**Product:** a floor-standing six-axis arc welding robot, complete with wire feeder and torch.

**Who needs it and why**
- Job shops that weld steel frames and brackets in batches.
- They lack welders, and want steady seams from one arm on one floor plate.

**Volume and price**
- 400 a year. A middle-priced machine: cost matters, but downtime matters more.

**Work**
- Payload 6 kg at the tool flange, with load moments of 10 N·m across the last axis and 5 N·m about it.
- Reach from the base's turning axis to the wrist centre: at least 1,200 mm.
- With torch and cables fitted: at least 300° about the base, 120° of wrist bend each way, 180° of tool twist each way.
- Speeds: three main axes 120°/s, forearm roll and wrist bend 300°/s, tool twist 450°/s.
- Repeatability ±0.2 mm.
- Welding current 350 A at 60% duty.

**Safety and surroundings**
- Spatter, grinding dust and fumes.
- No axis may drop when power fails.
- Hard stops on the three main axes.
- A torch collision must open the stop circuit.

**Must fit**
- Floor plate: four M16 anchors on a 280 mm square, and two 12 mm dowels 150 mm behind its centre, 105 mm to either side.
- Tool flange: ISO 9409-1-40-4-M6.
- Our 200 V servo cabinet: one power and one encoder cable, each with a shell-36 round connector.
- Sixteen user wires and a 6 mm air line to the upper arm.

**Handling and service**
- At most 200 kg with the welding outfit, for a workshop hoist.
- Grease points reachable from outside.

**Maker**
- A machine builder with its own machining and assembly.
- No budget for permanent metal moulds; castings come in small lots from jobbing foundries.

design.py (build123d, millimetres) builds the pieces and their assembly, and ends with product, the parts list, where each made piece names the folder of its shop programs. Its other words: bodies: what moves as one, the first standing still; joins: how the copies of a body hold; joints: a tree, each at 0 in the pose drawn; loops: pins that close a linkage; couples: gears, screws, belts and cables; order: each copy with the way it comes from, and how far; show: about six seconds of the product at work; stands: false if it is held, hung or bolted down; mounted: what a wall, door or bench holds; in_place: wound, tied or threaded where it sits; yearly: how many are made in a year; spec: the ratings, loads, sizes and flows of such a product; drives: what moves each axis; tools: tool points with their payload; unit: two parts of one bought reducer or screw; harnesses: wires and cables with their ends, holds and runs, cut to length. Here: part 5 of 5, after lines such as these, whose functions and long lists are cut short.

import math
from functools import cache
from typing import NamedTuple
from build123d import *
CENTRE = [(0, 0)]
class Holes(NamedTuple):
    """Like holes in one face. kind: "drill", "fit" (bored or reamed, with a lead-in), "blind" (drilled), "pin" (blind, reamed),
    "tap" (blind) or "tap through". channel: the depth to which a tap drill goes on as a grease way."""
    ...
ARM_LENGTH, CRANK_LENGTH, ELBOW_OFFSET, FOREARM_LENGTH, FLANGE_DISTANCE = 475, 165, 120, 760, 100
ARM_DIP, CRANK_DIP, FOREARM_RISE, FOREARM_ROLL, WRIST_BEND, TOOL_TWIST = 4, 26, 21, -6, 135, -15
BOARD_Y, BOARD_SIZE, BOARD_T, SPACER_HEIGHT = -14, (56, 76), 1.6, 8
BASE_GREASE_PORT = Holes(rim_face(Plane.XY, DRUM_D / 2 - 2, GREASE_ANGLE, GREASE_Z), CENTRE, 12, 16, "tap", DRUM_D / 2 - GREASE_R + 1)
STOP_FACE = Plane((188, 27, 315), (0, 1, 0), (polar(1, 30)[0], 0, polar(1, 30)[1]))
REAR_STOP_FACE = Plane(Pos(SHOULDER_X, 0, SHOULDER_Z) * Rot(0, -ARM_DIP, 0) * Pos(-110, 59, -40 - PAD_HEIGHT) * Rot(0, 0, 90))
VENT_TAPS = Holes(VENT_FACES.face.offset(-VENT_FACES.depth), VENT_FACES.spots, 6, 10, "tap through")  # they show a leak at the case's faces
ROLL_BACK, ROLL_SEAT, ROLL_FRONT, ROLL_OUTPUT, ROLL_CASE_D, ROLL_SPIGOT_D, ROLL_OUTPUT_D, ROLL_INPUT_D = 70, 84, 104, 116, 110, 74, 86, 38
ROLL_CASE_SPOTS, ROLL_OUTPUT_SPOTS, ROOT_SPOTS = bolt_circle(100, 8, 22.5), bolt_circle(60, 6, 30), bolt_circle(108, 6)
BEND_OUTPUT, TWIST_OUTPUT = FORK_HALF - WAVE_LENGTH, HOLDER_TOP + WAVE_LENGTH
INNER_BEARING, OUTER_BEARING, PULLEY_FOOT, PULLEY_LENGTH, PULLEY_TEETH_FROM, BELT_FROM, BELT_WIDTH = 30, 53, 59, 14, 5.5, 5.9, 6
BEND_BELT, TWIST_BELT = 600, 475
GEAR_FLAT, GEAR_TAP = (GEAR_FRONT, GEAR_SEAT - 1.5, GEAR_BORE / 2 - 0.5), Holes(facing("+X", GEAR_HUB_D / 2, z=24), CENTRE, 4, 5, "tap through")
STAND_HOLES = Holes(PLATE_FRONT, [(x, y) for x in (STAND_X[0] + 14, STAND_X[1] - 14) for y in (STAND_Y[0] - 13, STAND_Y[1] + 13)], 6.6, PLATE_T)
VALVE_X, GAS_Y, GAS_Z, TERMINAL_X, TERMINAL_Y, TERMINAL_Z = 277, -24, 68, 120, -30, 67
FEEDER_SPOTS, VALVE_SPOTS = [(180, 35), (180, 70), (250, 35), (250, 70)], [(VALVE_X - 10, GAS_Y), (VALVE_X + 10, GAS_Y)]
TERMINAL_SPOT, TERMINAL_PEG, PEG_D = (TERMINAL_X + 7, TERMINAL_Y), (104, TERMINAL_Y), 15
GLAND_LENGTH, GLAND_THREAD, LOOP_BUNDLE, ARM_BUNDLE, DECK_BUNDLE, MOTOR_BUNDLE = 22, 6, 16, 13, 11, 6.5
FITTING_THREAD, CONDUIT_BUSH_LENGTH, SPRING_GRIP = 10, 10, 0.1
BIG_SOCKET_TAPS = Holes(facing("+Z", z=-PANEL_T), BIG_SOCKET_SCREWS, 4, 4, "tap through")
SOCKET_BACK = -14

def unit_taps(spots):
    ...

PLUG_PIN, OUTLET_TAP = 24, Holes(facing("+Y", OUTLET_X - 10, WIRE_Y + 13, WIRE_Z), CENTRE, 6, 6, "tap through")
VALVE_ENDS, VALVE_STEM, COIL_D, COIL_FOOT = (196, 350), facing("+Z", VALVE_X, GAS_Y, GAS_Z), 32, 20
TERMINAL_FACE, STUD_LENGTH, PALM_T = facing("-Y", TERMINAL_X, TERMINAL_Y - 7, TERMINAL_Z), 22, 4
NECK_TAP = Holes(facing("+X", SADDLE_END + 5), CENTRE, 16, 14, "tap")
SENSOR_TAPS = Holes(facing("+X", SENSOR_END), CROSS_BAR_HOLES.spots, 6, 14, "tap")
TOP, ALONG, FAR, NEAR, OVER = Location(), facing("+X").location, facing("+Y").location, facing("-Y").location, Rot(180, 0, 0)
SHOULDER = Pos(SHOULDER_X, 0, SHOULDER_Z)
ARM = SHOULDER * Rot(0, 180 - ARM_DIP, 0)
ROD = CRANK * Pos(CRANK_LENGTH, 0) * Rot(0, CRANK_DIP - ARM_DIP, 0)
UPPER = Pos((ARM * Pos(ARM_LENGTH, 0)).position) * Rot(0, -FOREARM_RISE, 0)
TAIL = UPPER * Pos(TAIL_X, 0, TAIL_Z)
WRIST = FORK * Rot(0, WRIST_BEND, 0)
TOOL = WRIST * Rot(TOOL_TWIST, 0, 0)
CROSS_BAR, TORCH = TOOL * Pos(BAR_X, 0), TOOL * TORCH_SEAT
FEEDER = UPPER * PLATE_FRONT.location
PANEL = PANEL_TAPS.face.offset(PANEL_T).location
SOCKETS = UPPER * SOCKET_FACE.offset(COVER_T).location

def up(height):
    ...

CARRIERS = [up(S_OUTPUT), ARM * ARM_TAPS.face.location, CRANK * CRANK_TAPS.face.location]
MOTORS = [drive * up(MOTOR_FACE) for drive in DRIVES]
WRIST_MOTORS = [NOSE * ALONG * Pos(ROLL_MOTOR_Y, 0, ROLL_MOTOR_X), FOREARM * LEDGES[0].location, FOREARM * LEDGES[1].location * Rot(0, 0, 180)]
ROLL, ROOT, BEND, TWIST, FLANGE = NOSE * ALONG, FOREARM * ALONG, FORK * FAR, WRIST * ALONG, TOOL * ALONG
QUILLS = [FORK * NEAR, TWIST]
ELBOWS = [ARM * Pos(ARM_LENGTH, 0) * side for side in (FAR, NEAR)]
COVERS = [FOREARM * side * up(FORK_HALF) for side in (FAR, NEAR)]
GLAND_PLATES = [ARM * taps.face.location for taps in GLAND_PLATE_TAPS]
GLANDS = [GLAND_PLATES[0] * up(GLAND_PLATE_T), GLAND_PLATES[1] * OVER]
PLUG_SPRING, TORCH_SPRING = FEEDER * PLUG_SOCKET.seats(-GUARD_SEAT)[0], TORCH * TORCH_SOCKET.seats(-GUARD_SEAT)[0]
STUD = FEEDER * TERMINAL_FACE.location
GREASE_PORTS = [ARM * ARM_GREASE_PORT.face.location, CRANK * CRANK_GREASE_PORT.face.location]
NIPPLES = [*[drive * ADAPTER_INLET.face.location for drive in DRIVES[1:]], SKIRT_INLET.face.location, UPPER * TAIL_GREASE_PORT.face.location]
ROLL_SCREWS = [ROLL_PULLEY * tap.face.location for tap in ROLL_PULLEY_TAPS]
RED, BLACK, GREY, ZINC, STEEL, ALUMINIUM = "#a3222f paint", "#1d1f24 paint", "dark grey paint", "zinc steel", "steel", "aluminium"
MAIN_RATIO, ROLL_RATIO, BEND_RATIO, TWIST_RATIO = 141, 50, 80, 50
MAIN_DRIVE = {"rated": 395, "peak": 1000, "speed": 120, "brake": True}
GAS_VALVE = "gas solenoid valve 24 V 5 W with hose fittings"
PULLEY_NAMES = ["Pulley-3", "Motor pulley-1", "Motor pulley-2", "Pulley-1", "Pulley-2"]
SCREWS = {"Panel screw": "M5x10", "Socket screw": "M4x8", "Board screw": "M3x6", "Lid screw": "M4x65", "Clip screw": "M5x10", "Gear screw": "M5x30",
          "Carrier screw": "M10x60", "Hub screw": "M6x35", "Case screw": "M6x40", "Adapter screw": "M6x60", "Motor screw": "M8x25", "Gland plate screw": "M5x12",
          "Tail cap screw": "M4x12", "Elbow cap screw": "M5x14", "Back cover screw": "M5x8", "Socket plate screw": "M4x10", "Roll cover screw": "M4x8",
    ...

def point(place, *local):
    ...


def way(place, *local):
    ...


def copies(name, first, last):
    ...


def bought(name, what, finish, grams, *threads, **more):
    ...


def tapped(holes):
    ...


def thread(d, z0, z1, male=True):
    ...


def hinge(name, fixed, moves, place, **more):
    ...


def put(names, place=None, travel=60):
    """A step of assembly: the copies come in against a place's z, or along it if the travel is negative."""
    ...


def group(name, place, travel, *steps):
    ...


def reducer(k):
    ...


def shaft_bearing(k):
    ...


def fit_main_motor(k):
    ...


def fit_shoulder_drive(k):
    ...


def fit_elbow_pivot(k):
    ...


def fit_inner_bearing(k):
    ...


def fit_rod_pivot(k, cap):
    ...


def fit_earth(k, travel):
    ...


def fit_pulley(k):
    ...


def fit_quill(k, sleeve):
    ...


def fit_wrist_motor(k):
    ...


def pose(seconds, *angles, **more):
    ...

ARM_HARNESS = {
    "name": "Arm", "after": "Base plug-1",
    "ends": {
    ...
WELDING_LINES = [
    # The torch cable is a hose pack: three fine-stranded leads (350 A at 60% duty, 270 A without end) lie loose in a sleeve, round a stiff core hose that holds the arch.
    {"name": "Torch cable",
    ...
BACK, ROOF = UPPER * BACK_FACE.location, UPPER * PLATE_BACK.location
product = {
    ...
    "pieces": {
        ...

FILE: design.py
        **bought("Roll belt", "toothed belt HTD 330-5M-6", "black rubber", 8, material="rubber"),
        **bought("Bend belt", f"toothed belt HTD {BEND_BELT}-5M-6", "black rubber", 15, material="rubber"),
        **bought("Twist belt", f"toothed belt HTD {TWIST_BELT}-5M-6", "black rubber", 12, material="rubber"),
        **bought("Shoulder inner ring", "sealed ball bearing 6010, 50 x 80 x 16", STEEL, 100), **bought("Shoulder outer ring", "sealed ball bearing 6010, 50 x 80 x 16", STEEL, 160),
        **bought("Pivot cone", "tapered roller bearing 32005, 25 x 47 x 15", STEEL, 70), **bought("Pivot cup", "tapered roller bearing 32005, 25 x 47 x 15", STEEL, 44),
        **bought("Elbow cone", "tapered roller bearing 32005, 25 x 47 x 15", STEEL, 70), **bought("Elbow cup", "tapered roller bearing 32005, 25 x 47 x 15", STEEL, 44),
        **bought("Wrist inner ring", "sealed ball bearing 6808, 40 x 52 x 7", STEEL, 14), **bought("Wrist outer ring", "sealed ball bearing 6808, 40 x 52 x 7", STEEL, 19),
        "Shaft inner ring": {"bought": "BEARING 6900"}, "Shaft outer ring": {"bought": "BEARING 6900"},
        "Pilot inner ring": {"bought": "BEARING 688"}, "Pilot outer ring": {"bought": "BEARING 688"},
        **bought("Reducer seal", "lip seal 118 x 128 x 6", "black rubber", 14, material="rubber NBR"),
        **bought("Pivot seal", "lip seal 37 x 47 x 4", "black rubber", 4, material="rubber NBR"),
        **bought("Shaft seal", "lip seal 10 x 17 x 3", "black rubber", 1, material="rubber NBR"),
        **bought("Mitre gear", "spiral mitre gear, module 2, 16 teeth, bore 8, case-hardened and lapped as a pair", STEEL, 40, *tapped(GEAR_TAP)),
        **bought("Mitre shim", "shim ring DIN 988 8 x 14 x 0.5", STEEL, 0.4), **bought("Roll motor washer", "hardened washer 4.3 x 10 x 1.5", ZINC, 0.8),
        **bought("Circlip", "retaining ring for bores DIN 472 22 x 1", "blackened steel", 1, material="spring steel", flexible=True),
        **bought("Shaft circlip", "retaining ring for shafts DIN 471 10 x 1", "blackened steel", 0.4, material="spring steel", flexible=True),
        **bought("Elbow seal", "lip seal 32 x 47 x 7", "black rubber", 8, material="rubber NBR"),
        "Motor O-ring": {"bought": "ORING 112x2", "material": "rubber NBR"},
        **{name: {"bought": "sealing screw plug M6 for a grease port", "finish": ZINC, "grams": 3, "threads": [thread(6, 0, -4.5)]}
           for name in ("Adapter plug", "Vent plug", "Well plug", "Pivot plug", "Elbow plug")},
        **bought("Lifting eye", "eye bolt M12", ZINC, 110, thread(12, 0, -18)), **bought("Grease nipple", "grease nipple DIN 71412 A M6", ZINC, 2.5, thread(6, 0, -5)),
        **bought("Buffer", "urethane bush for a 20 pin in a 40 bore, 32 long, 95 Shore A", "black rubber", 36),
        **bought("Arm bumper", "urethane bumper 78 x 46 x 37, 90 Shore A, on a steel foot for two M12", "#6b5a48 plastic", 300),
        **bought("Battery grommet", "split grommet for a 22 mm hole in an 8 mm wall", "black rubber", 3, material="rubber NBR"),
        **bought("Turret grommet", "split strain-relief grommet for a 22 mm hole and an 11 mm lead", "black rubber", 6, material="rubber NBR"),
        **bought("Cheek grommet", "split strain-relief grommet for a 22 mm hole and a 6.5 mm lead", "black rubber", 7, material="rubber NBR"),
        **bought("Stop pad", "urethane stop pad 40 x 28 x 23, 95 Shore A, with M6 stud", "black rubber", 33, thread(6, 0, -8)),
        **bought("Stop bolt", "shouldered stop bolt M8", "blackened steel", 22, thread(8, 0, -12)),
        **bought("Board spacer", "hexagon spacer M3 x 8, male and female", "brass", 2, thread(3, 0, -6), thread(3, SPACER_HEIGHT, 2, False)),
        **bought("Loop clip", "cushioned P-clip 16", ZINC, 10), **bought("Elbow clip", "cushioned P-clip 13", ZINC, 8),
        **bought("Conduit fitting", "gland M20 with sleeve nut for 34 mm spring conduit", "chrome", 220, thread(20, 0, -FITTING_THREAD)),
        **bought("Spring conduit", "cable guard spring 34 x 3, 200 long, stainless", "chrome", 255),
        **bought("Conduit bush", "split strain-relief bush 28 x 13 x 10", "black rubber", 7, material="rubber NBR"),
        **bought("Cable gland", "cable gland M20 for a 13 mm bundle", "chrome", 45, thread(20, 0, -GLAND_THREAD)),
        **bought("Base socket", "round panel connector, shell 36, 37 pins, 13 A 500 V, keyed differently for power and encoders", "#4b4a3a paint", 110, *tapped(BIG_SOCKET_TAPS)),
        **bought("Air inlet", "bulkhead air coupling for 6 mm tube, with dust cap", "#4b4a3a paint", 35, thread(16, 0, SOCKET_BACK)),
        **bought("Signal inlet", "round panel connector, 2 pins, with dust cap", "#4b4a3a paint", 30, thread(16, 0, SOCKET_BACK)),
        **bought("User inlet", "round panel connector, 14 pins, with dust cap", "#4b4a3a paint", 45, thread(16, 0, SOCKET_BACK)),
        **bought("User socket", "round panel connector, 16 pins", ALUMINIUM, 35, thread(16, 0, SOCKET_BACK)),
        **bought("Air port", "bulkhead air fitting for 6 mm tube", "chrome", 40, thread(16, 0, SOCKET_BACK)),
        **bought("Blanking plug", "blanking plug for a 36 mm hole", "#7d2a30 plastic", 6, material="rubber NBR"),
        **bought("Cable hook", "screw hook M4", ZINC, 6, thread(4, 0, -10)),
        **bought("Wire feeder", "four-roll wire feeder with insulated roll plate and 24 V 80 W pancake motor", "#2c2e35 paint", 4200, *tapped(unit_taps(FEEDER_SPOTS)), *tapped(OUTLET_TAP)),
        **bought("Gas valve", GAS_VALVE, "#66686c paint", 260, *tapped(unit_taps(VALVE_SPOTS))), **bought("Valve coil", GAS_VALVE, "#7d908c paint", 120),
        **bought("Power terminal", "insulated terminal post 350 A with M10 stud", "#8a8c8e plastic", 70, *tapped(unit_taps([TERMINAL_SPOT])),
                 {**tapped(Holes(TERMINAL_FACE.offset(STUD_LENGTH), CENTRE, 10, STUD_LENGTH - PALM_T))[0], "male": True}),
        **bought("Supply lug", "copper cable lug 70 mm2, M10, with insulating boot", "#45474e plastic", 90),
        **bought("Link lug", "copper cable lug 70 mm2, M10, with insulating sleeve", "#45474e plastic", 50),
        **bought("Torch plug", "torch power pin with sleeve, 350 A", "#2c2e35 plastic", 360),
        **bought("Torch", "air-cooled robot MIG torch 350 A", "#3a3c42 plastic", 730, *tapped(NECK_TAP)),
        **bought("Plug spring", "cable guard spring 30 x 2.5, pitch 7, 150 long", "blackened steel", 70),
        **bought("Torch spring", "cable guard spring 30 x 2.5, pitch 7, 150 long", STEEL, 70),
        **bought("Torch neck", "swan neck 350 A with union nut, gas nozzle and contact tip", "#6a625e paint", 300, {**tapped(NECK_TAP)[0], "male": True}),
        **bought("Collision sensor", "torch collision sensor with bellows and 24 V break contact", "#2c2e35 paint", 850, *tapped(SENSOR_TAPS)),
        **{name: {"bought": "ISO4762 " + size} for name, size in SCREWS.items()},
        **{name: {"bought": "ISO4035 M16x1.5"} for name in ("Inlet nut", "Port nut")},
        **bought("Pivot nut", "thin all-metal lock nut M20x1.5, 30 x 8", ZINC, 29, thread(20, 0, 8, False)),
        **bought("Elbow shim", "shim ring DIN 988 37 x 47 x 0.5", STEEL, 2.5), **bought("Core plug", "core plug DIN 443, 8 mm", ZINC, 0.6),
        **{name: {"bought": "ISO7040 M6"} for name in ("Ring nut", "Stand nut")}, "Hook nut": {"bought": "ISO10511 M4"},
        "Isolator screw": {"bought": "ISO7380 M6x12"}, "Stand screw": {"bought": "ISO7380 M6x16"},
        "Wrist plug": {"bought": "ISO4026 M6x6"}, "Outlet screw": {"bought": "ISO4026 M6x6"},
        "Terminal washer": {"bought": "ISO7089 M10"}, "Isolator washer": {"bought": "ISO7089 M6"},
        "Terminal nut": {"bought": "ISO4032 M10"}, **bought("Earth lock washer", "serrated lock washer DIN 6798 A M5", ZINC, 0.3),
        "Pulley screw": {"bought": "ISO4026 M3x6"}, "Roll pulley screw": {"bought": "ISO4026 M3x6"}, "Mitre screw": {"bought": "ISO4026 M4x4"},
        "Base plug": {"bought": "ISO4026 M12x12"}, "Link plug": {"bought": "ISO4026 M6x6"},
        "Dowel": {"bought": "ISO2338 6x12"}, "Torch dowel": {"bought": "ISO2338 4x10"}, "Dog dowel": {"bought": "ISO2338 10x20"},
    },
    "bodies": {
        "base": ["Base-1"],
        "turret": ["Turret-1", "Stop dog-1", "Dog dowel-1", *copies("Dog screw", 1, 2), "Arm bumper-1", *copies("Bumper screw", 1, 2), "Stop pad-2", "Earth lock washer-3", "Earth screw-3",
                   "Turret grommet-1", "Loop clip-2", "Clip screw-2", "Conduit fitting-1", "Spring conduit-1", "Conduit bush-1",
                   *copies("Lifting eye", 1, 2), *copies("Reducer case", 1, 3), *copies("Reducer seal", 1, 3),
                   *copies("Hub screw", 1, 16), *copies("Case screw", 1, 24), *copies("Motor adapter", 1, 2), *copies("Adapter screw", 1, 8), *copies("Adapter plug", 1, 2),
                   *copies("Vent plug", 1, 4), *copies("Well plug", 1, 2), *copies("Grease nipple", 1, 3), *copies("Cheek grommet", 1, 2),
                   *copies("Main motor", 1, 3), *copies("Motor O-ring", 1, 3), *copies("Motor screw", 1, 12)],
        "lower arm": ["Lower arm-1", "Reducer carrier-2", *copies("Carrier screw", 10, 18), *copies("Gland plate", 1, 2), *copies("Gland plate screw", 1, 4), *copies("Cable gland", 1, 2),
                      "Earth lock washer-2", "Earth screw-2", "Link plug-1",
                      "Stop pad-1", "Stop bolt-1", "Shoulder outer ring-1", *copies("Elbow seal", 1, 2), *copies("Elbow cup", 1, 2), *copies("Elbow cap", 1, 2),
                      *copies("Elbow shim", 1, 2), *copies("Elbow cap screw", 1, 6), *copies("Elbow plug", 1, 2)],
        "crank": ["Crank-1", "Reducer carrier-3", *copies("Carrier screw", 19, 27), "Shoulder inner ring-1", "Pivot seal-1", "Pivot cup-1", "Pivot cup-2", "Link plug-2",
                  "Crank cap-1", "Pivot plug-1"],
        "rod": ["Link rod-1", *copies("Rod pin", 1, 2), *copies("Seal collar", 1, 2), *copies("Pivot cone", 1, 4), *copies("Pivot spacer", 1, 2), *copies("Pivot nut", 1, 2)],
        "upper arm": ["Elbow housing-1", "Elbow clip-1", "Clip screw-3", "Pivot seal-2", "Pivot cup-3", "Pivot cup-4", "Tail cap-1", "Pivot plug-2", "Earth lock washer-4", "Earth screw-4",
                      *copies("Tail cap screw", 1, 3), *copies("Elbow pin", 1, 2), *copies("Elbow cone", 1, 2), "Back cover-1", *copies("Back cover screw", 1, 4),
                      "Socket plate-1", *copies("Socket plate screw", 1, 2), "User socket-1", "Air port-1", *copies("Port nut", 1, 2), "Roll cover-1", "Blanking plug-1",
                      *copies("Roll cover screw", 1, 4), "Wrist motor-1", *copies("Roll motor screw", 1, 4), "Roll belt-1", "Roll case-1", *copies("Roll case screw", 1, 8),
                      "Feeder plate-1", *copies("Plate screw", 1, 4), "Cable ring-1", "Ring screw-1", "Ring nut-1", "Plate rib-1", "Grease nipple-4",
                      *copies("Cable hook", 1, 2), "Feeder stand-1", *copies("Stand screw", 1, 4), *copies("Feeder screw", 1, 7), "Wire feeder-1", "Gas valve-1", "Valve coil-1",
                      "Power terminal-1", "Supply lug-1", "Link lug-1", "Terminal washer-1", "Terminal nut-1", "Torch plug-1", "Plug spring-1", "Outlet screw-1",
                      *copies("Stand nut", 1, 4), *copies("Hook nut", 1, 2), *copies("Roll motor washer", 1, 4)],
        "forearm": ["Forearm-1", "Roll output-1", "Roll flange-1", *copies("Roll flange screw", 1, 6), "Cable tube-1", *copies("Root screw", 1, 6), "Wrist motor-2", "Wrist motor-3",
                    *copies("Motor plate", 1, 2), *copies("Wrist motor screw", 1, 8), *copies("Motor plate screw", 1, 8), "Bend belt-1", "Twist belt-1", *copies("Belt cover", 1, 2),
                    *copies("Belt cover screw", 1, 8), "Bend case-1", "Bearing holder-1", *copies("Bend case screw", 1, 6), "Wrist outer ring-1", "Bearing retainer-1",
                    *copies("Retainer screw", 1, 6), "Shaft outer ring-5", "Shaft seal-1", "Earth lock washer-5", "Earth screw-5"],
        "wrist": ["Wrist body-1", *copies("Wrist plug", 1, 2), "Bend output-1", "Pilot outer ring-1", *copies("Bend output screw", 1, 6), "Wrist inner ring-1", "Trunnion-1", "Quill-1",
                  *copies("Quill spacer", 1, 2), *copies("Shaft outer ring", 1, 4), "Twist case-1", "Nose ring-1", *copies("Nose screw", 1, 6),
                  *copies("Trunnion screw", 1, 6), "Shaft seal-2", *copies("Circlip", 1, 2)],
        "tool": ["Tool flange-1", "Core plug-1", "Twist output-1", *copies("Tool flange screw", 1, 6), "Dowel-1", "Torch isolator-1", *copies("Isolator screw", 1, 4), "Collision sensor-1",
                 *copies("Isolator washer", 1, 4), *copies("Sensor screw", 1, 4), "Cross bar-1", *copies("Bar screw", 1, 2), "Cross clamp-1", "Torch post-1", "Post clamp-1",
                 *copies("Pinch screw", 1, 4), "Torch saddle-1", *copies("Saddle screw", 1, 2), "Saddle cap-1", *copies("Saddle cap screw", 1, 4),
                 "Torch-1", "Torch neck-1", "Torch spring-1", *copies("Torch dowel", 1, 2)],
        **{f"{axis} rotor": [f"Main rotor-{k}", f"Input gear-{k}", f"Gear screw-{k}"] for k, axis in enumerate("SLU", 1)},
        **{f"{axis} rotor": [f"Wrist rotor-{k}", PULLEY_NAMES[k - 1], f"Pulley screw-{k}"] for k, axis in enumerate("RBT", 1)},
        "R input": ["Roll wave generator-1", "Roll pulley-1", *copies("Roll pulley screw", 1, 3)],
        "B input": ["Bend shaft-1", "Bend wave generator-1", "Shaft circlip-1", "Pilot inner ring-1", "Shaft inner ring-5", "Pulley-1", "Pulley screw-4"],
        "T cross shaft": ["Bevel shaft-1", "Mitre gear-1", "Mitre shim-1", "Mitre screw-1", "Shaft inner ring-1", "Shaft inner ring-2", "Pulley-2", "Pulley screw-5"],
        "T input": ["Bevel shaft-2", "Mitre gear-2", "Mitre shim-2", "Mitre screw-2", "Shaft inner ring-3", "Shaft inner ring-4", "Twist wave generator-1", "Shaft circlip-2"],
    },
    # Reducer faces, motor adapters, pivot caps and belt covers are bedded in liquid gasket; no join names it
    "joins": [
        *[[f"Reducer seal-{k}", f"Reducer case-{k}", "press"] for k in (1, 2, 3)],
        ["Shoulder inner ring-1", "Crank-1", "press"], ["Shoulder outer ring-1", "Lower arm-1", "press"], ["Crank cap-1", "Crank-1", "press"],
        *[[f"Rod pin-{k}", "Link rod-1", "press"] for k in (1, 2)], *[[f"Pivot cone-{k}", f"Rod pin-{(k + 1) // 2}", "press"] for k in (1, 2, 3, 4)],
        *[[name, "Crank-1", "press"] for name in ("Pivot seal-1", "Pivot cup-1", "Pivot cup-2")],
        *[[name, "Elbow housing-1", "press"] for name in ("Pivot seal-2", "Pivot cup-3", "Pivot cup-4", "Elbow pin-1", "Elbow pin-2")],
        *[[f"Elbow {part}-{k}", "Lower arm-1", "press"] for part in ("seal", "cup") for k in (1, 2)], *[[f"Elbow cone-{k}", f"Elbow pin-{k}", "press"] for k in (1, 2)],
        ["Blanking plug-1", "Roll cover-1", "snap"], ["Cable tube-1", "Roll flange-1", "press"], ["Dowel-1", "Tool flange-1", "press"],
        ["Wrist inner ring-1", "Trunnion-1", "press"], ["Wrist outer ring-1", "Bearing retainer-1", "press"],
        ["Shaft seal-1", "Bearing holder-1", "press"], ["Shaft seal-2", "Trunnion-1", "press"], *[[f"Mitre gear-{k}", f"Bevel shaft-{k}", "press"] for k in (1, 2)],
        ["Buffer-1", "Base-1", "press"], ["Stop pin-1", "Buffer-1", "press"], ["Dog dowel-1", "Turret-1", "press"],
        ["Torch dowel-1", "Torch isolator-1", "press"], ["Torch dowel-2", "Cross bar-1", "press"],
        ["Spring conduit-1", "Conduit fitting-1", "press"], ["Conduit bush-1", "Spring conduit-1", "press"],
        ["Plug spring-1", "Torch plug-1", "press"], ["Torch spring-1", "Torch-1", "press"],
        ["Plate rib-1", "Feeder plate-1", "weld"],  # TIG, stitched on alternate sides
        ["Pilot inner ring-1", "Bend shaft-1", "press"], ["Pilot outer ring-1", "Bend output-1", "press"],
        ["Shaft inner ring-5", "Bend shaft-1", "press"], ["Shaft outer ring-5", "Bearing holder-1", "press"],
        *[[f"Shaft inner ring-{k}", f"Bevel shaft-{(k + 1) // 2}", "press"] for k in (1, 2, 3, 4)],
        *[[f"Shaft outer ring-{k}", "Trunnion-1" if k < 3 else "Quill-1", "press"] for k in (1, 2, 3, 4)],
        ["Circlip-1", "Trunnion-1", "snap"], ["Circlip-2", "Quill-1", "snap"],
        ["Bend wave generator-1", "Bend shaft-1", "press"], ["Twist wave generator-1", "Bevel shaft-2", "press"],
        ["Shaft circlip-1", "Bend shaft-1", "snap"], ["Shaft circlip-2", "Bevel shaft-2", "snap"],
        ["Cross bar-1", "Cross clamp-1", "clamp"], ["Torch post-1", "Cross clamp-1", "clamp"], ["Torch post-1", "Post clamp-1", "clamp"],
        ["Core plug-1", "Tool flange-1", "press"],
        ["Battery grommet-1", "Base-1", "snap"], *[[name, "Turret-1", "snap"] for name in ("Turret grommet-1", *copies("Cheek grommet", 1, 2))],
    ],

    "joints": [
        hinge("S", "base", "turret", CARRIERS[0], range=[-170, 170]),
        hinge("L", "turret", "lower arm", SHOULDER * FAR, range=[0, 240 + ARM_DIP]),
        hinge("U", "lower arm", "upper arm", ELBOWS[0], range=[-128, 0], after={"L": 90}),
        hinge("crank", "turret", "crank", SHOULDER * FAR),
        hinge("crank pin", "crank", "rod", ROD * FAR),
        # The hose pack follows each wrist axis from end to end, from the pose named with it. The torch stands beside the twist axis, so B passes its whole
        # range only with the torch turned aside and the forearm rolled clear of the feeder's plug; as with any outside torch, the program avoids the rest.
        hinge("R", "upper arm", "forearm", ROLL * up(ROLL_FRONT), range=[-180 - FOREARM_ROLL, 180 - FOREARM_ROLL], after={"B": -85}),
        hinge("B", "forearm", "wrist", BEND, range=[-135 - WRIST_BEND, 135 - WRIST_BEND], after={"L": 90, "U": -70, "R": -35 - FOREARM_ROLL, "T": -93 - TOOL_TWIST}),
        hinge("T", "wrist", "tool", TWIST * up(TWIST_OUTPUT), range=[-200 - TOOL_TWIST, 200 - TOOL_TWIST], after={"B": -85}),
        hinge("S rotor", "turret", "S rotor", MOTORS[0]),
        hinge("L rotor", "turret", "L rotor", MOTORS[1]),
        hinge("U rotor", "turret", "U rotor", MOTORS[2]),
        hinge("R input", "upper arm", "R input", ROLL * up(ROLL_SEAT)),
        hinge("R rotor", "upper arm", "R rotor", WRIST_MOTORS[0]),
        hinge("B input", "forearm", "B input", BEND * up(OUTER_BEARING)),
        hinge("B rotor", "forearm", "B rotor", WRIST_MOTORS[1]),
        hinge("T input", "wrist", "T input", TWIST * up(OUTER_BEARING)),
        hinge("T cross shaft", "wrist", "T cross shaft", QUILLS[0] * up(OUTER_BEARING)),
        hinge("T rotor", "forearm", "T rotor", WRIST_MOTORS[2]),
    ],
    "loops": [{"between": ["rod", "upper arm"], "at": point(TAIL, 0, 0, 0), "axis": [0, 1, 0]}],
    "couples": [
        {"follows": "S rotor", "drive": "S", "ratio": -MAIN_RATIO, "between": ["Input gear-1", "Reducer carrier-1"], "unit": True},
        {"follows": "L rotor", "drive": "L", "ratio": MAIN_RATIO, "between": ["Input gear-2", "Reducer carrier-2"], "unit": True},
        {"follows": "U rotor", "drive": "crank", "ratio": -MAIN_RATIO, "between": ["Input gear-3", "Reducer carrier-3"], "unit": True},
        {"follows": "R input", "drive": "R", "ratio": -ROLL_RATIO, "between": ["Roll wave generator-1", "Roll output-1"], "unit": True},
        {"follows": "R rotor", "drive": "R input", "between": ["Pulley-3", "Roll pulley-1"], "belt": "Roll belt-1"},
        {"follows": "B input", "drive": "B", "ratio": -BEND_RATIO, "between": ["Bend wave generator-1", "Bend output-1"], "unit": True},
        {"follows": "B rotor", "drive": "B input", "between": ["Motor pulley-1", "Pulley-1"], "belt": "Bend belt-1"},
        {"follows": "T input", "drive": "T", "ratio": -TWIST_RATIO, "between": ["Twist wave generator-1", "Twist output-1"], "unit": True},
        {"follows": "T cross shaft", "drive": "T input", "ratio": -1, "between": ["Mitre gear-1", "Mitre gear-2"]},
        {"follows": "T rotor", "drive": "T cross shaft", "between": ["Motor pulley-2", "Pulley-2"], "belt": "Twist belt-1"},
    ],
    # Motor torque x ratio x efficiency (0.85 cycloidal, 0.7 belt and strain wave), or the reducer's own rating where that is lower.
    "drives": [
        {"joint": "S", "by": ["Main motor-1", "Main rotor-1"], **MAIN_DRIVE},
        {"joint": "L", "by": ["Main motor-2", "Main rotor-2"], **MAIN_DRIVE},
        {"joint": "U", "by": ["Main motor-3", "Main rotor-3"], **MAIN_DRIVE, "with": "L"},  # this motor turns the crank, by L + U
        {"joint": "R", "by": ["Wrist motor-1", "Wrist rotor-1"], "rated": 17.5, "peak": 52, "speed": 300, "brake": True},
        {"joint": "B", "by": ["Wrist motor-2", "Wrist rotor-2"], "rated": 17.5, "peak": 43, "speed": 300, "brake": True},
        {"joint": "T", "by": ["Wrist motor-3", "Wrist rotor-3"], "rated": 7, "peak": 23, "speed": 450, "brake": True, "with": "B"},
    ],
    "harnesses": [ARM_HARNESS, *WELDING_LINES],
    "tools": [{"on": "Tool flange-1", "at": point(WRIST, FLANGE_DISTANCE, 0, 0), "payload_kg": 6}],
    "order": [
        put("Base-1"), put("Stop pin-1", TOP, 150), put("Buffer-1", TOP, 130), put("Base plug-1", BASE_GREASE_PORT.face.location, 20),
        put("Loop clip-1", TOP, 150), put("Clip screw-1", TOP, 130),
        *group("turret", TOP, 120, put("Turret-1"), put(reducer(1), TOP, -60), put(["Reducer seal-1", "Dog dowel-1", *copies("Hub screw", 1, 16)], TOP, -60),
               put(["Loop clip-2", "Stop dog-1"], TOP, -130), put(["Clip screw-2", *copies("Dog screw", 1, 2)], TOP, -130),
               put([*copies("Lifting eye", 1, 2), "Conduit fitting-1"], TOP, 40), put("Spring conduit-1", TOP, 30), put("Conduit bush-1", TOP, 20),
               put(copies("Vent plug", 1, 4), VENT_TAPS.face.location, 20), put("Grease nipple-3", NIPPLES[2], 15),
               put("Stop pad-2", REAR_STOP_FACE.location), put("Arm bumper-1", STOP_FACE.location), put(copies("Bumper screw", 1, 2), STOP_FACE.location), *fit_earth(3, 60)),
        put([*copies("Carrier screw", 1, 9), *copies("Well plug", 1, 2)], TOP, 220), *fit_main_motor(1),
        *group("lower arm", TOP, 220, put("Lower arm-1"),
               *[step for k, (place, aside) in enumerate(zip(GLAND_PLATES, (9, 1)), 1) for step in
                 ({"group": f"gland plate {k}", "steps": [put(f"Gland plate-{k}"), put(f"Cable gland-{k}", GLANDS[k - 1], 20)]},
                  {"put": [f"@gland plate {k}"], "path": [way(place, 0, 0, 8), [0, aside, 0], way(place, 0, 0, 180)]},
                  put(copies("Gland plate screw", 2 * k - 1, 2 * k), place, 190))],
               *fit_earth(2, 190), put("Link plug-1", GREASE_PORTS[0], 20),
               put(["Stop pad-1", "Stop bolt-1"], ARM, 30),
               *group("crank", NEAR, 60, put("Crank-1"), put(["Shoulder inner ring-1", "Shoulder outer ring-1"], FAR, 30), put("Link plug-2", GREASE_PORTS[1], 20), *fit_inner_bearing(1))),
        *fit_shoulder_drive(1), *fit_shoulder_drive(2),
        *group("elbow", UPPER, 150, put("Elbow housing-1"), *fit_inner_bearing(2), put("Elbow clip-1", UPPER, -160), put("Clip screw-3", NEAR, 90), *fit_earth(4, 130),
               put("Grease nipple-4", NIPPLES[3], 15),
               {"put": ["Roll belt-1"], "in_place": "threaded"},  # laid into the empty housing; each pulley then enters it with its open side first
               *group("roll reducer", ROLL, 70, put(["Roll case-1", "Roll output-1", "Roll wave generator-1"]), put("Roll pulley-1", ROLL, -30),
                      *[put(f"Roll pulley screw-{k}", place, 20) for k, place in enumerate(ROLL_SCREWS, 1)]),
               put(copies("Roll case screw", 1, 8), ROLL),
               *group("roll motor", ROLL, -40, put(["Wrist motor-1", "Wrist rotor-1"]), *fit_pulley(1)),
               put(copies("Roll motor washer", 1, 4), ROLL), put(copies("Roll motor screw", 1, 4), ROLL),
               put("Roll cover-1", ROLL), put(["Blanking plug-1", *copies("Roll cover screw", 1, 4)], ROLL),
               *group("roll flange", ROLL, 100, put("Roll flange-1"), put("Cable tube-1", ROLL, -40)), put(copies("Roll flange screw", 1, 6), ROLL)),
        *fit_elbow_pivot(1), *fit_elbow_pivot(2),
        {"group": "rod", "steps": [put("Link rod-1"), put(copies("Rod pin", 1, 2), FAR, 90), put(copies("Seal collar", 1, 2), NEAR)]},
        {"put": ["@rod"], "path": [[0, 50, 0], [-40, 0, -80]]},
        *fit_rod_pivot(1, "Crank cap-1"), *fit_rod_pivot(2, "Tail cap-1"), put(copies("Tail cap screw", 1, 3), NEAR),
        *group("forearm", ROLL, 40, put("Forearm-1"),
               put("Wrist body-1", ROLL, 130), put(["Bend case-1", "Bend output-1"], BEND), put(copies("Bend output screw", 1, 6), QUILLS[0], 110),
               *group("bend shaft", BEND, 50, put("Bend shaft-1"), put("Bend wave generator-1", QUILLS[0]), put("Shaft circlip-1", QUILLS[0]),
                      put(["Pilot inner ring-1", "Pilot outer ring-1"], QUILLS[0]), put(shaft_bearing(5), BEND), put("Bearing holder-1", BEND)),
               put(copies("Bend case screw", 1, 6), BEND), put("Shaft seal-1", BEND),
               *fit_quill(1, "Trunnion-1"), put(["Shaft seal-2", *copies("Trunnion screw", 1, 6)], QUILLS[0]),
               *group("wrist support", QUILLS[0], 40, put("Bearing retainer-1"), put(["Wrist inner ring-1", "Wrist outer ring-1"], BEND)),
               put(copies("Retainer screw", 1, 6), QUILLS[0]), *fit_quill(2, "Quill-1"),
               put("Twist wave generator-1", TWIST), put("Shaft circlip-2", TWIST),
               put(["Twist case-1", "Twist output-1"], TWIST), put("Nose ring-1", TWIST), put(copies("Nose screw", 1, 6), TWIST),
               *group("tool flange", TWIST, 40, put("Tool flange-1"), put(["Dowel-1", "Core plug-1"], TWIST)), put(copies("Tool flange screw", 1, 6), TWIST),
               put(copies("Wrist plug", 1, 2), TWIST, -20), *fit_pulley(4), *fit_pulley(5)),
        *[{"put": [f"Root screw-{k}"], "path": [way(ROOT, 0, 0, 60), way(ROOT, *spot, 0)]} for k, spot in enumerate(ROOT_SPOTS, 1)],
        put(["Battery grommet-1", "Turret grommet-1"], TOP, 25), put("Cheek grommet-1", FAR, 25), put("Cheek grommet-2", NEAR, 25), *fit_earth(5, 30),
        *fit_wrist_motor(2), *fit_wrist_motor(1), put("Bend belt-1", BEND), put("Twist belt-1", QUILLS[0]), *fit_pulley(2), *fit_pulley(3),
        *group("panel", PANEL, 50, put("Connector panel-1"), put(copies("Base socket", 1, 2), PANEL, -40),
               put(["Air inlet-1", "Signal inlet-1", "User inlet-1", *copies("Socket screw", 1, 8)], PANEL), put(copies("Inlet nut", 1, 3), PANEL, -40)),
        put(copies("Panel screw", 1, 6), PANEL),
        put(copies("Board spacer", 1, 4), TOP, 30), put("Battery board-1", TOP, 30), put(copies("Board screw", 1, 4), TOP, 30),
        *fit_earth(1, 30), put("Battery lid-1", TOP, 50), put(copies("Lid screw", 1, 4), TOP, 72),
        *group("user ports", SOCKETS, 40, put("Socket plate-1"), put(["User socket-1", "Air port-1"], SOCKETS), put(copies("Port nut", 1, 2), SOCKETS, -30)),
        put(copies("Socket plate screw", 1, 2), SOCKETS), put("Back cover-1", BACK), put(copies("Back cover screw", 1, 4), BACK),
        *[step for k, place in enumerate(COVERS, 1) for step in (put(f"Belt cover-{k}", place), put(copies("Belt cover screw", 4 * k - 3, 4 * k), place))],
        *group("feeder plate", ROOF, 60, put("Feeder plate-1"), put("Plate rib-1", FEEDER, -30),
               put(copies("Cable hook", 1, 2), NEAR, 20), put(copies("Hook nut", 1, 2), FAR, 50),
               put("Cable ring-1", ROOF), put("Ring screw-1", ROOF, -30), put("Ring nut-1", ROOF, 15),
               *group("feeder", FEEDER, 40, put("Feeder stand-1"), put(["Wire feeder-1", "Gas valve-1", "Valve coil-1", "Power terminal-1"], FEEDER),
                      put(copies("Feeder screw", 1, 7), FEEDER, -60), *[put(name, STUD, 30) for name in ("Supply lug-1", "Link lug-1", "Terminal washer-1", "Terminal nut-1")]),
               put(copies("Stand screw", 1, 4), FEEDER, -30),
               *[{"put": [f"Stand nut-{k}"], "path": [way(FEEDER, 0, 0, 12), [0, y, 0]]} for k, (_, y) in enumerate(STAND_HOLES.spots, 1)]),
        put(copies("Plate screw", 1, 4), ROOF),
        *group("torch plug", PLUG_SPRING, 40, put("Torch plug-1"), put("Plug spring-1", PLUG_SPRING, 30)), put("Outlet screw-1", FAR, 20),
        put("Torch isolator-1", TWIST), put(["Torch dowel-1", *copies("Isolator washer", 1, 4)], TWIST), put(copies("Isolator screw", 1, 4), TWIST),
        put("Collision sensor-1", TWIST, 30), put(copies("Sensor screw", 1, 4), TWIST, 120),
        *group("cross bar", TWIST, 12, put("Cross bar-1"), put("Torch dowel-2", TWIST, -20)),
        {"put": copies("Bar screw", 1, 2), "path": [way(TOOL, 40, 0, 0), way(TOOL, 0, 0, 200)]},
        *group("torch", TOOL, 160, put("Torch post-1"), put("Cross clamp-1", TWIST, -40), put("Post clamp-1", TWIST), put(copies("Pinch screw", 3, 4), TOOL * FAR),
               put("Torch saddle-1", TOOL * NEAR), put(copies("Saddle screw", 1, 2), TOOL * NEAR),
               *group("handle", TORCH, 40, put("Torch-1"), put("Torch spring-1", TORCH_SPRING, 30), put("Torch neck-1", TORCH * ALONG, 30)),
               put("Saddle cap-1", TORCH, 30), put(copies("Saddle cap screw", 1, 4), TORCH, 30)),
        put(copies("Pinch screw", 1, 2), TOOL * FAR),
    ],
    "show": [
        pose(1.6, -32, 112, -80, 30, -66, -17), pose(0.5, -31, 112, -72, 29, -76, -17),
        pose(0.7, -18, 100, -59, 24, -82, -1, steady=True), pose(0.7, -4, 95, -53, 19, -86, 15, steady=True),
        pose(0.7, 10, 96, -55, 13, -88, 31, steady=True), pose(0.7, 22, 103, -62, 6, -88, 47, steady=True),
        pose(1.2, 10, 70, -50, -25, -70, 15),
    ],
    "stands": False,
    "mounted": ["Base-1"],
    # 145 kg of robot, and an estimated 12 kg of welding outfit.
    "spec": {"grams": 157000, "volts": 200, "mates": [["Tool flange-1", "PCD 40"], ["Base-1", "holes 280"]],
             "flows": [{"of": "shielding gas", "bar": 3, "in": point(FEEDER, VALVE_ENDS[0] + 2, GAS_Y, GAS_Z), "out": point(FEEDER, VALVE_ENDS[1] - 2, GAS_Y, GAS_Z), "bore": 3}]},
}
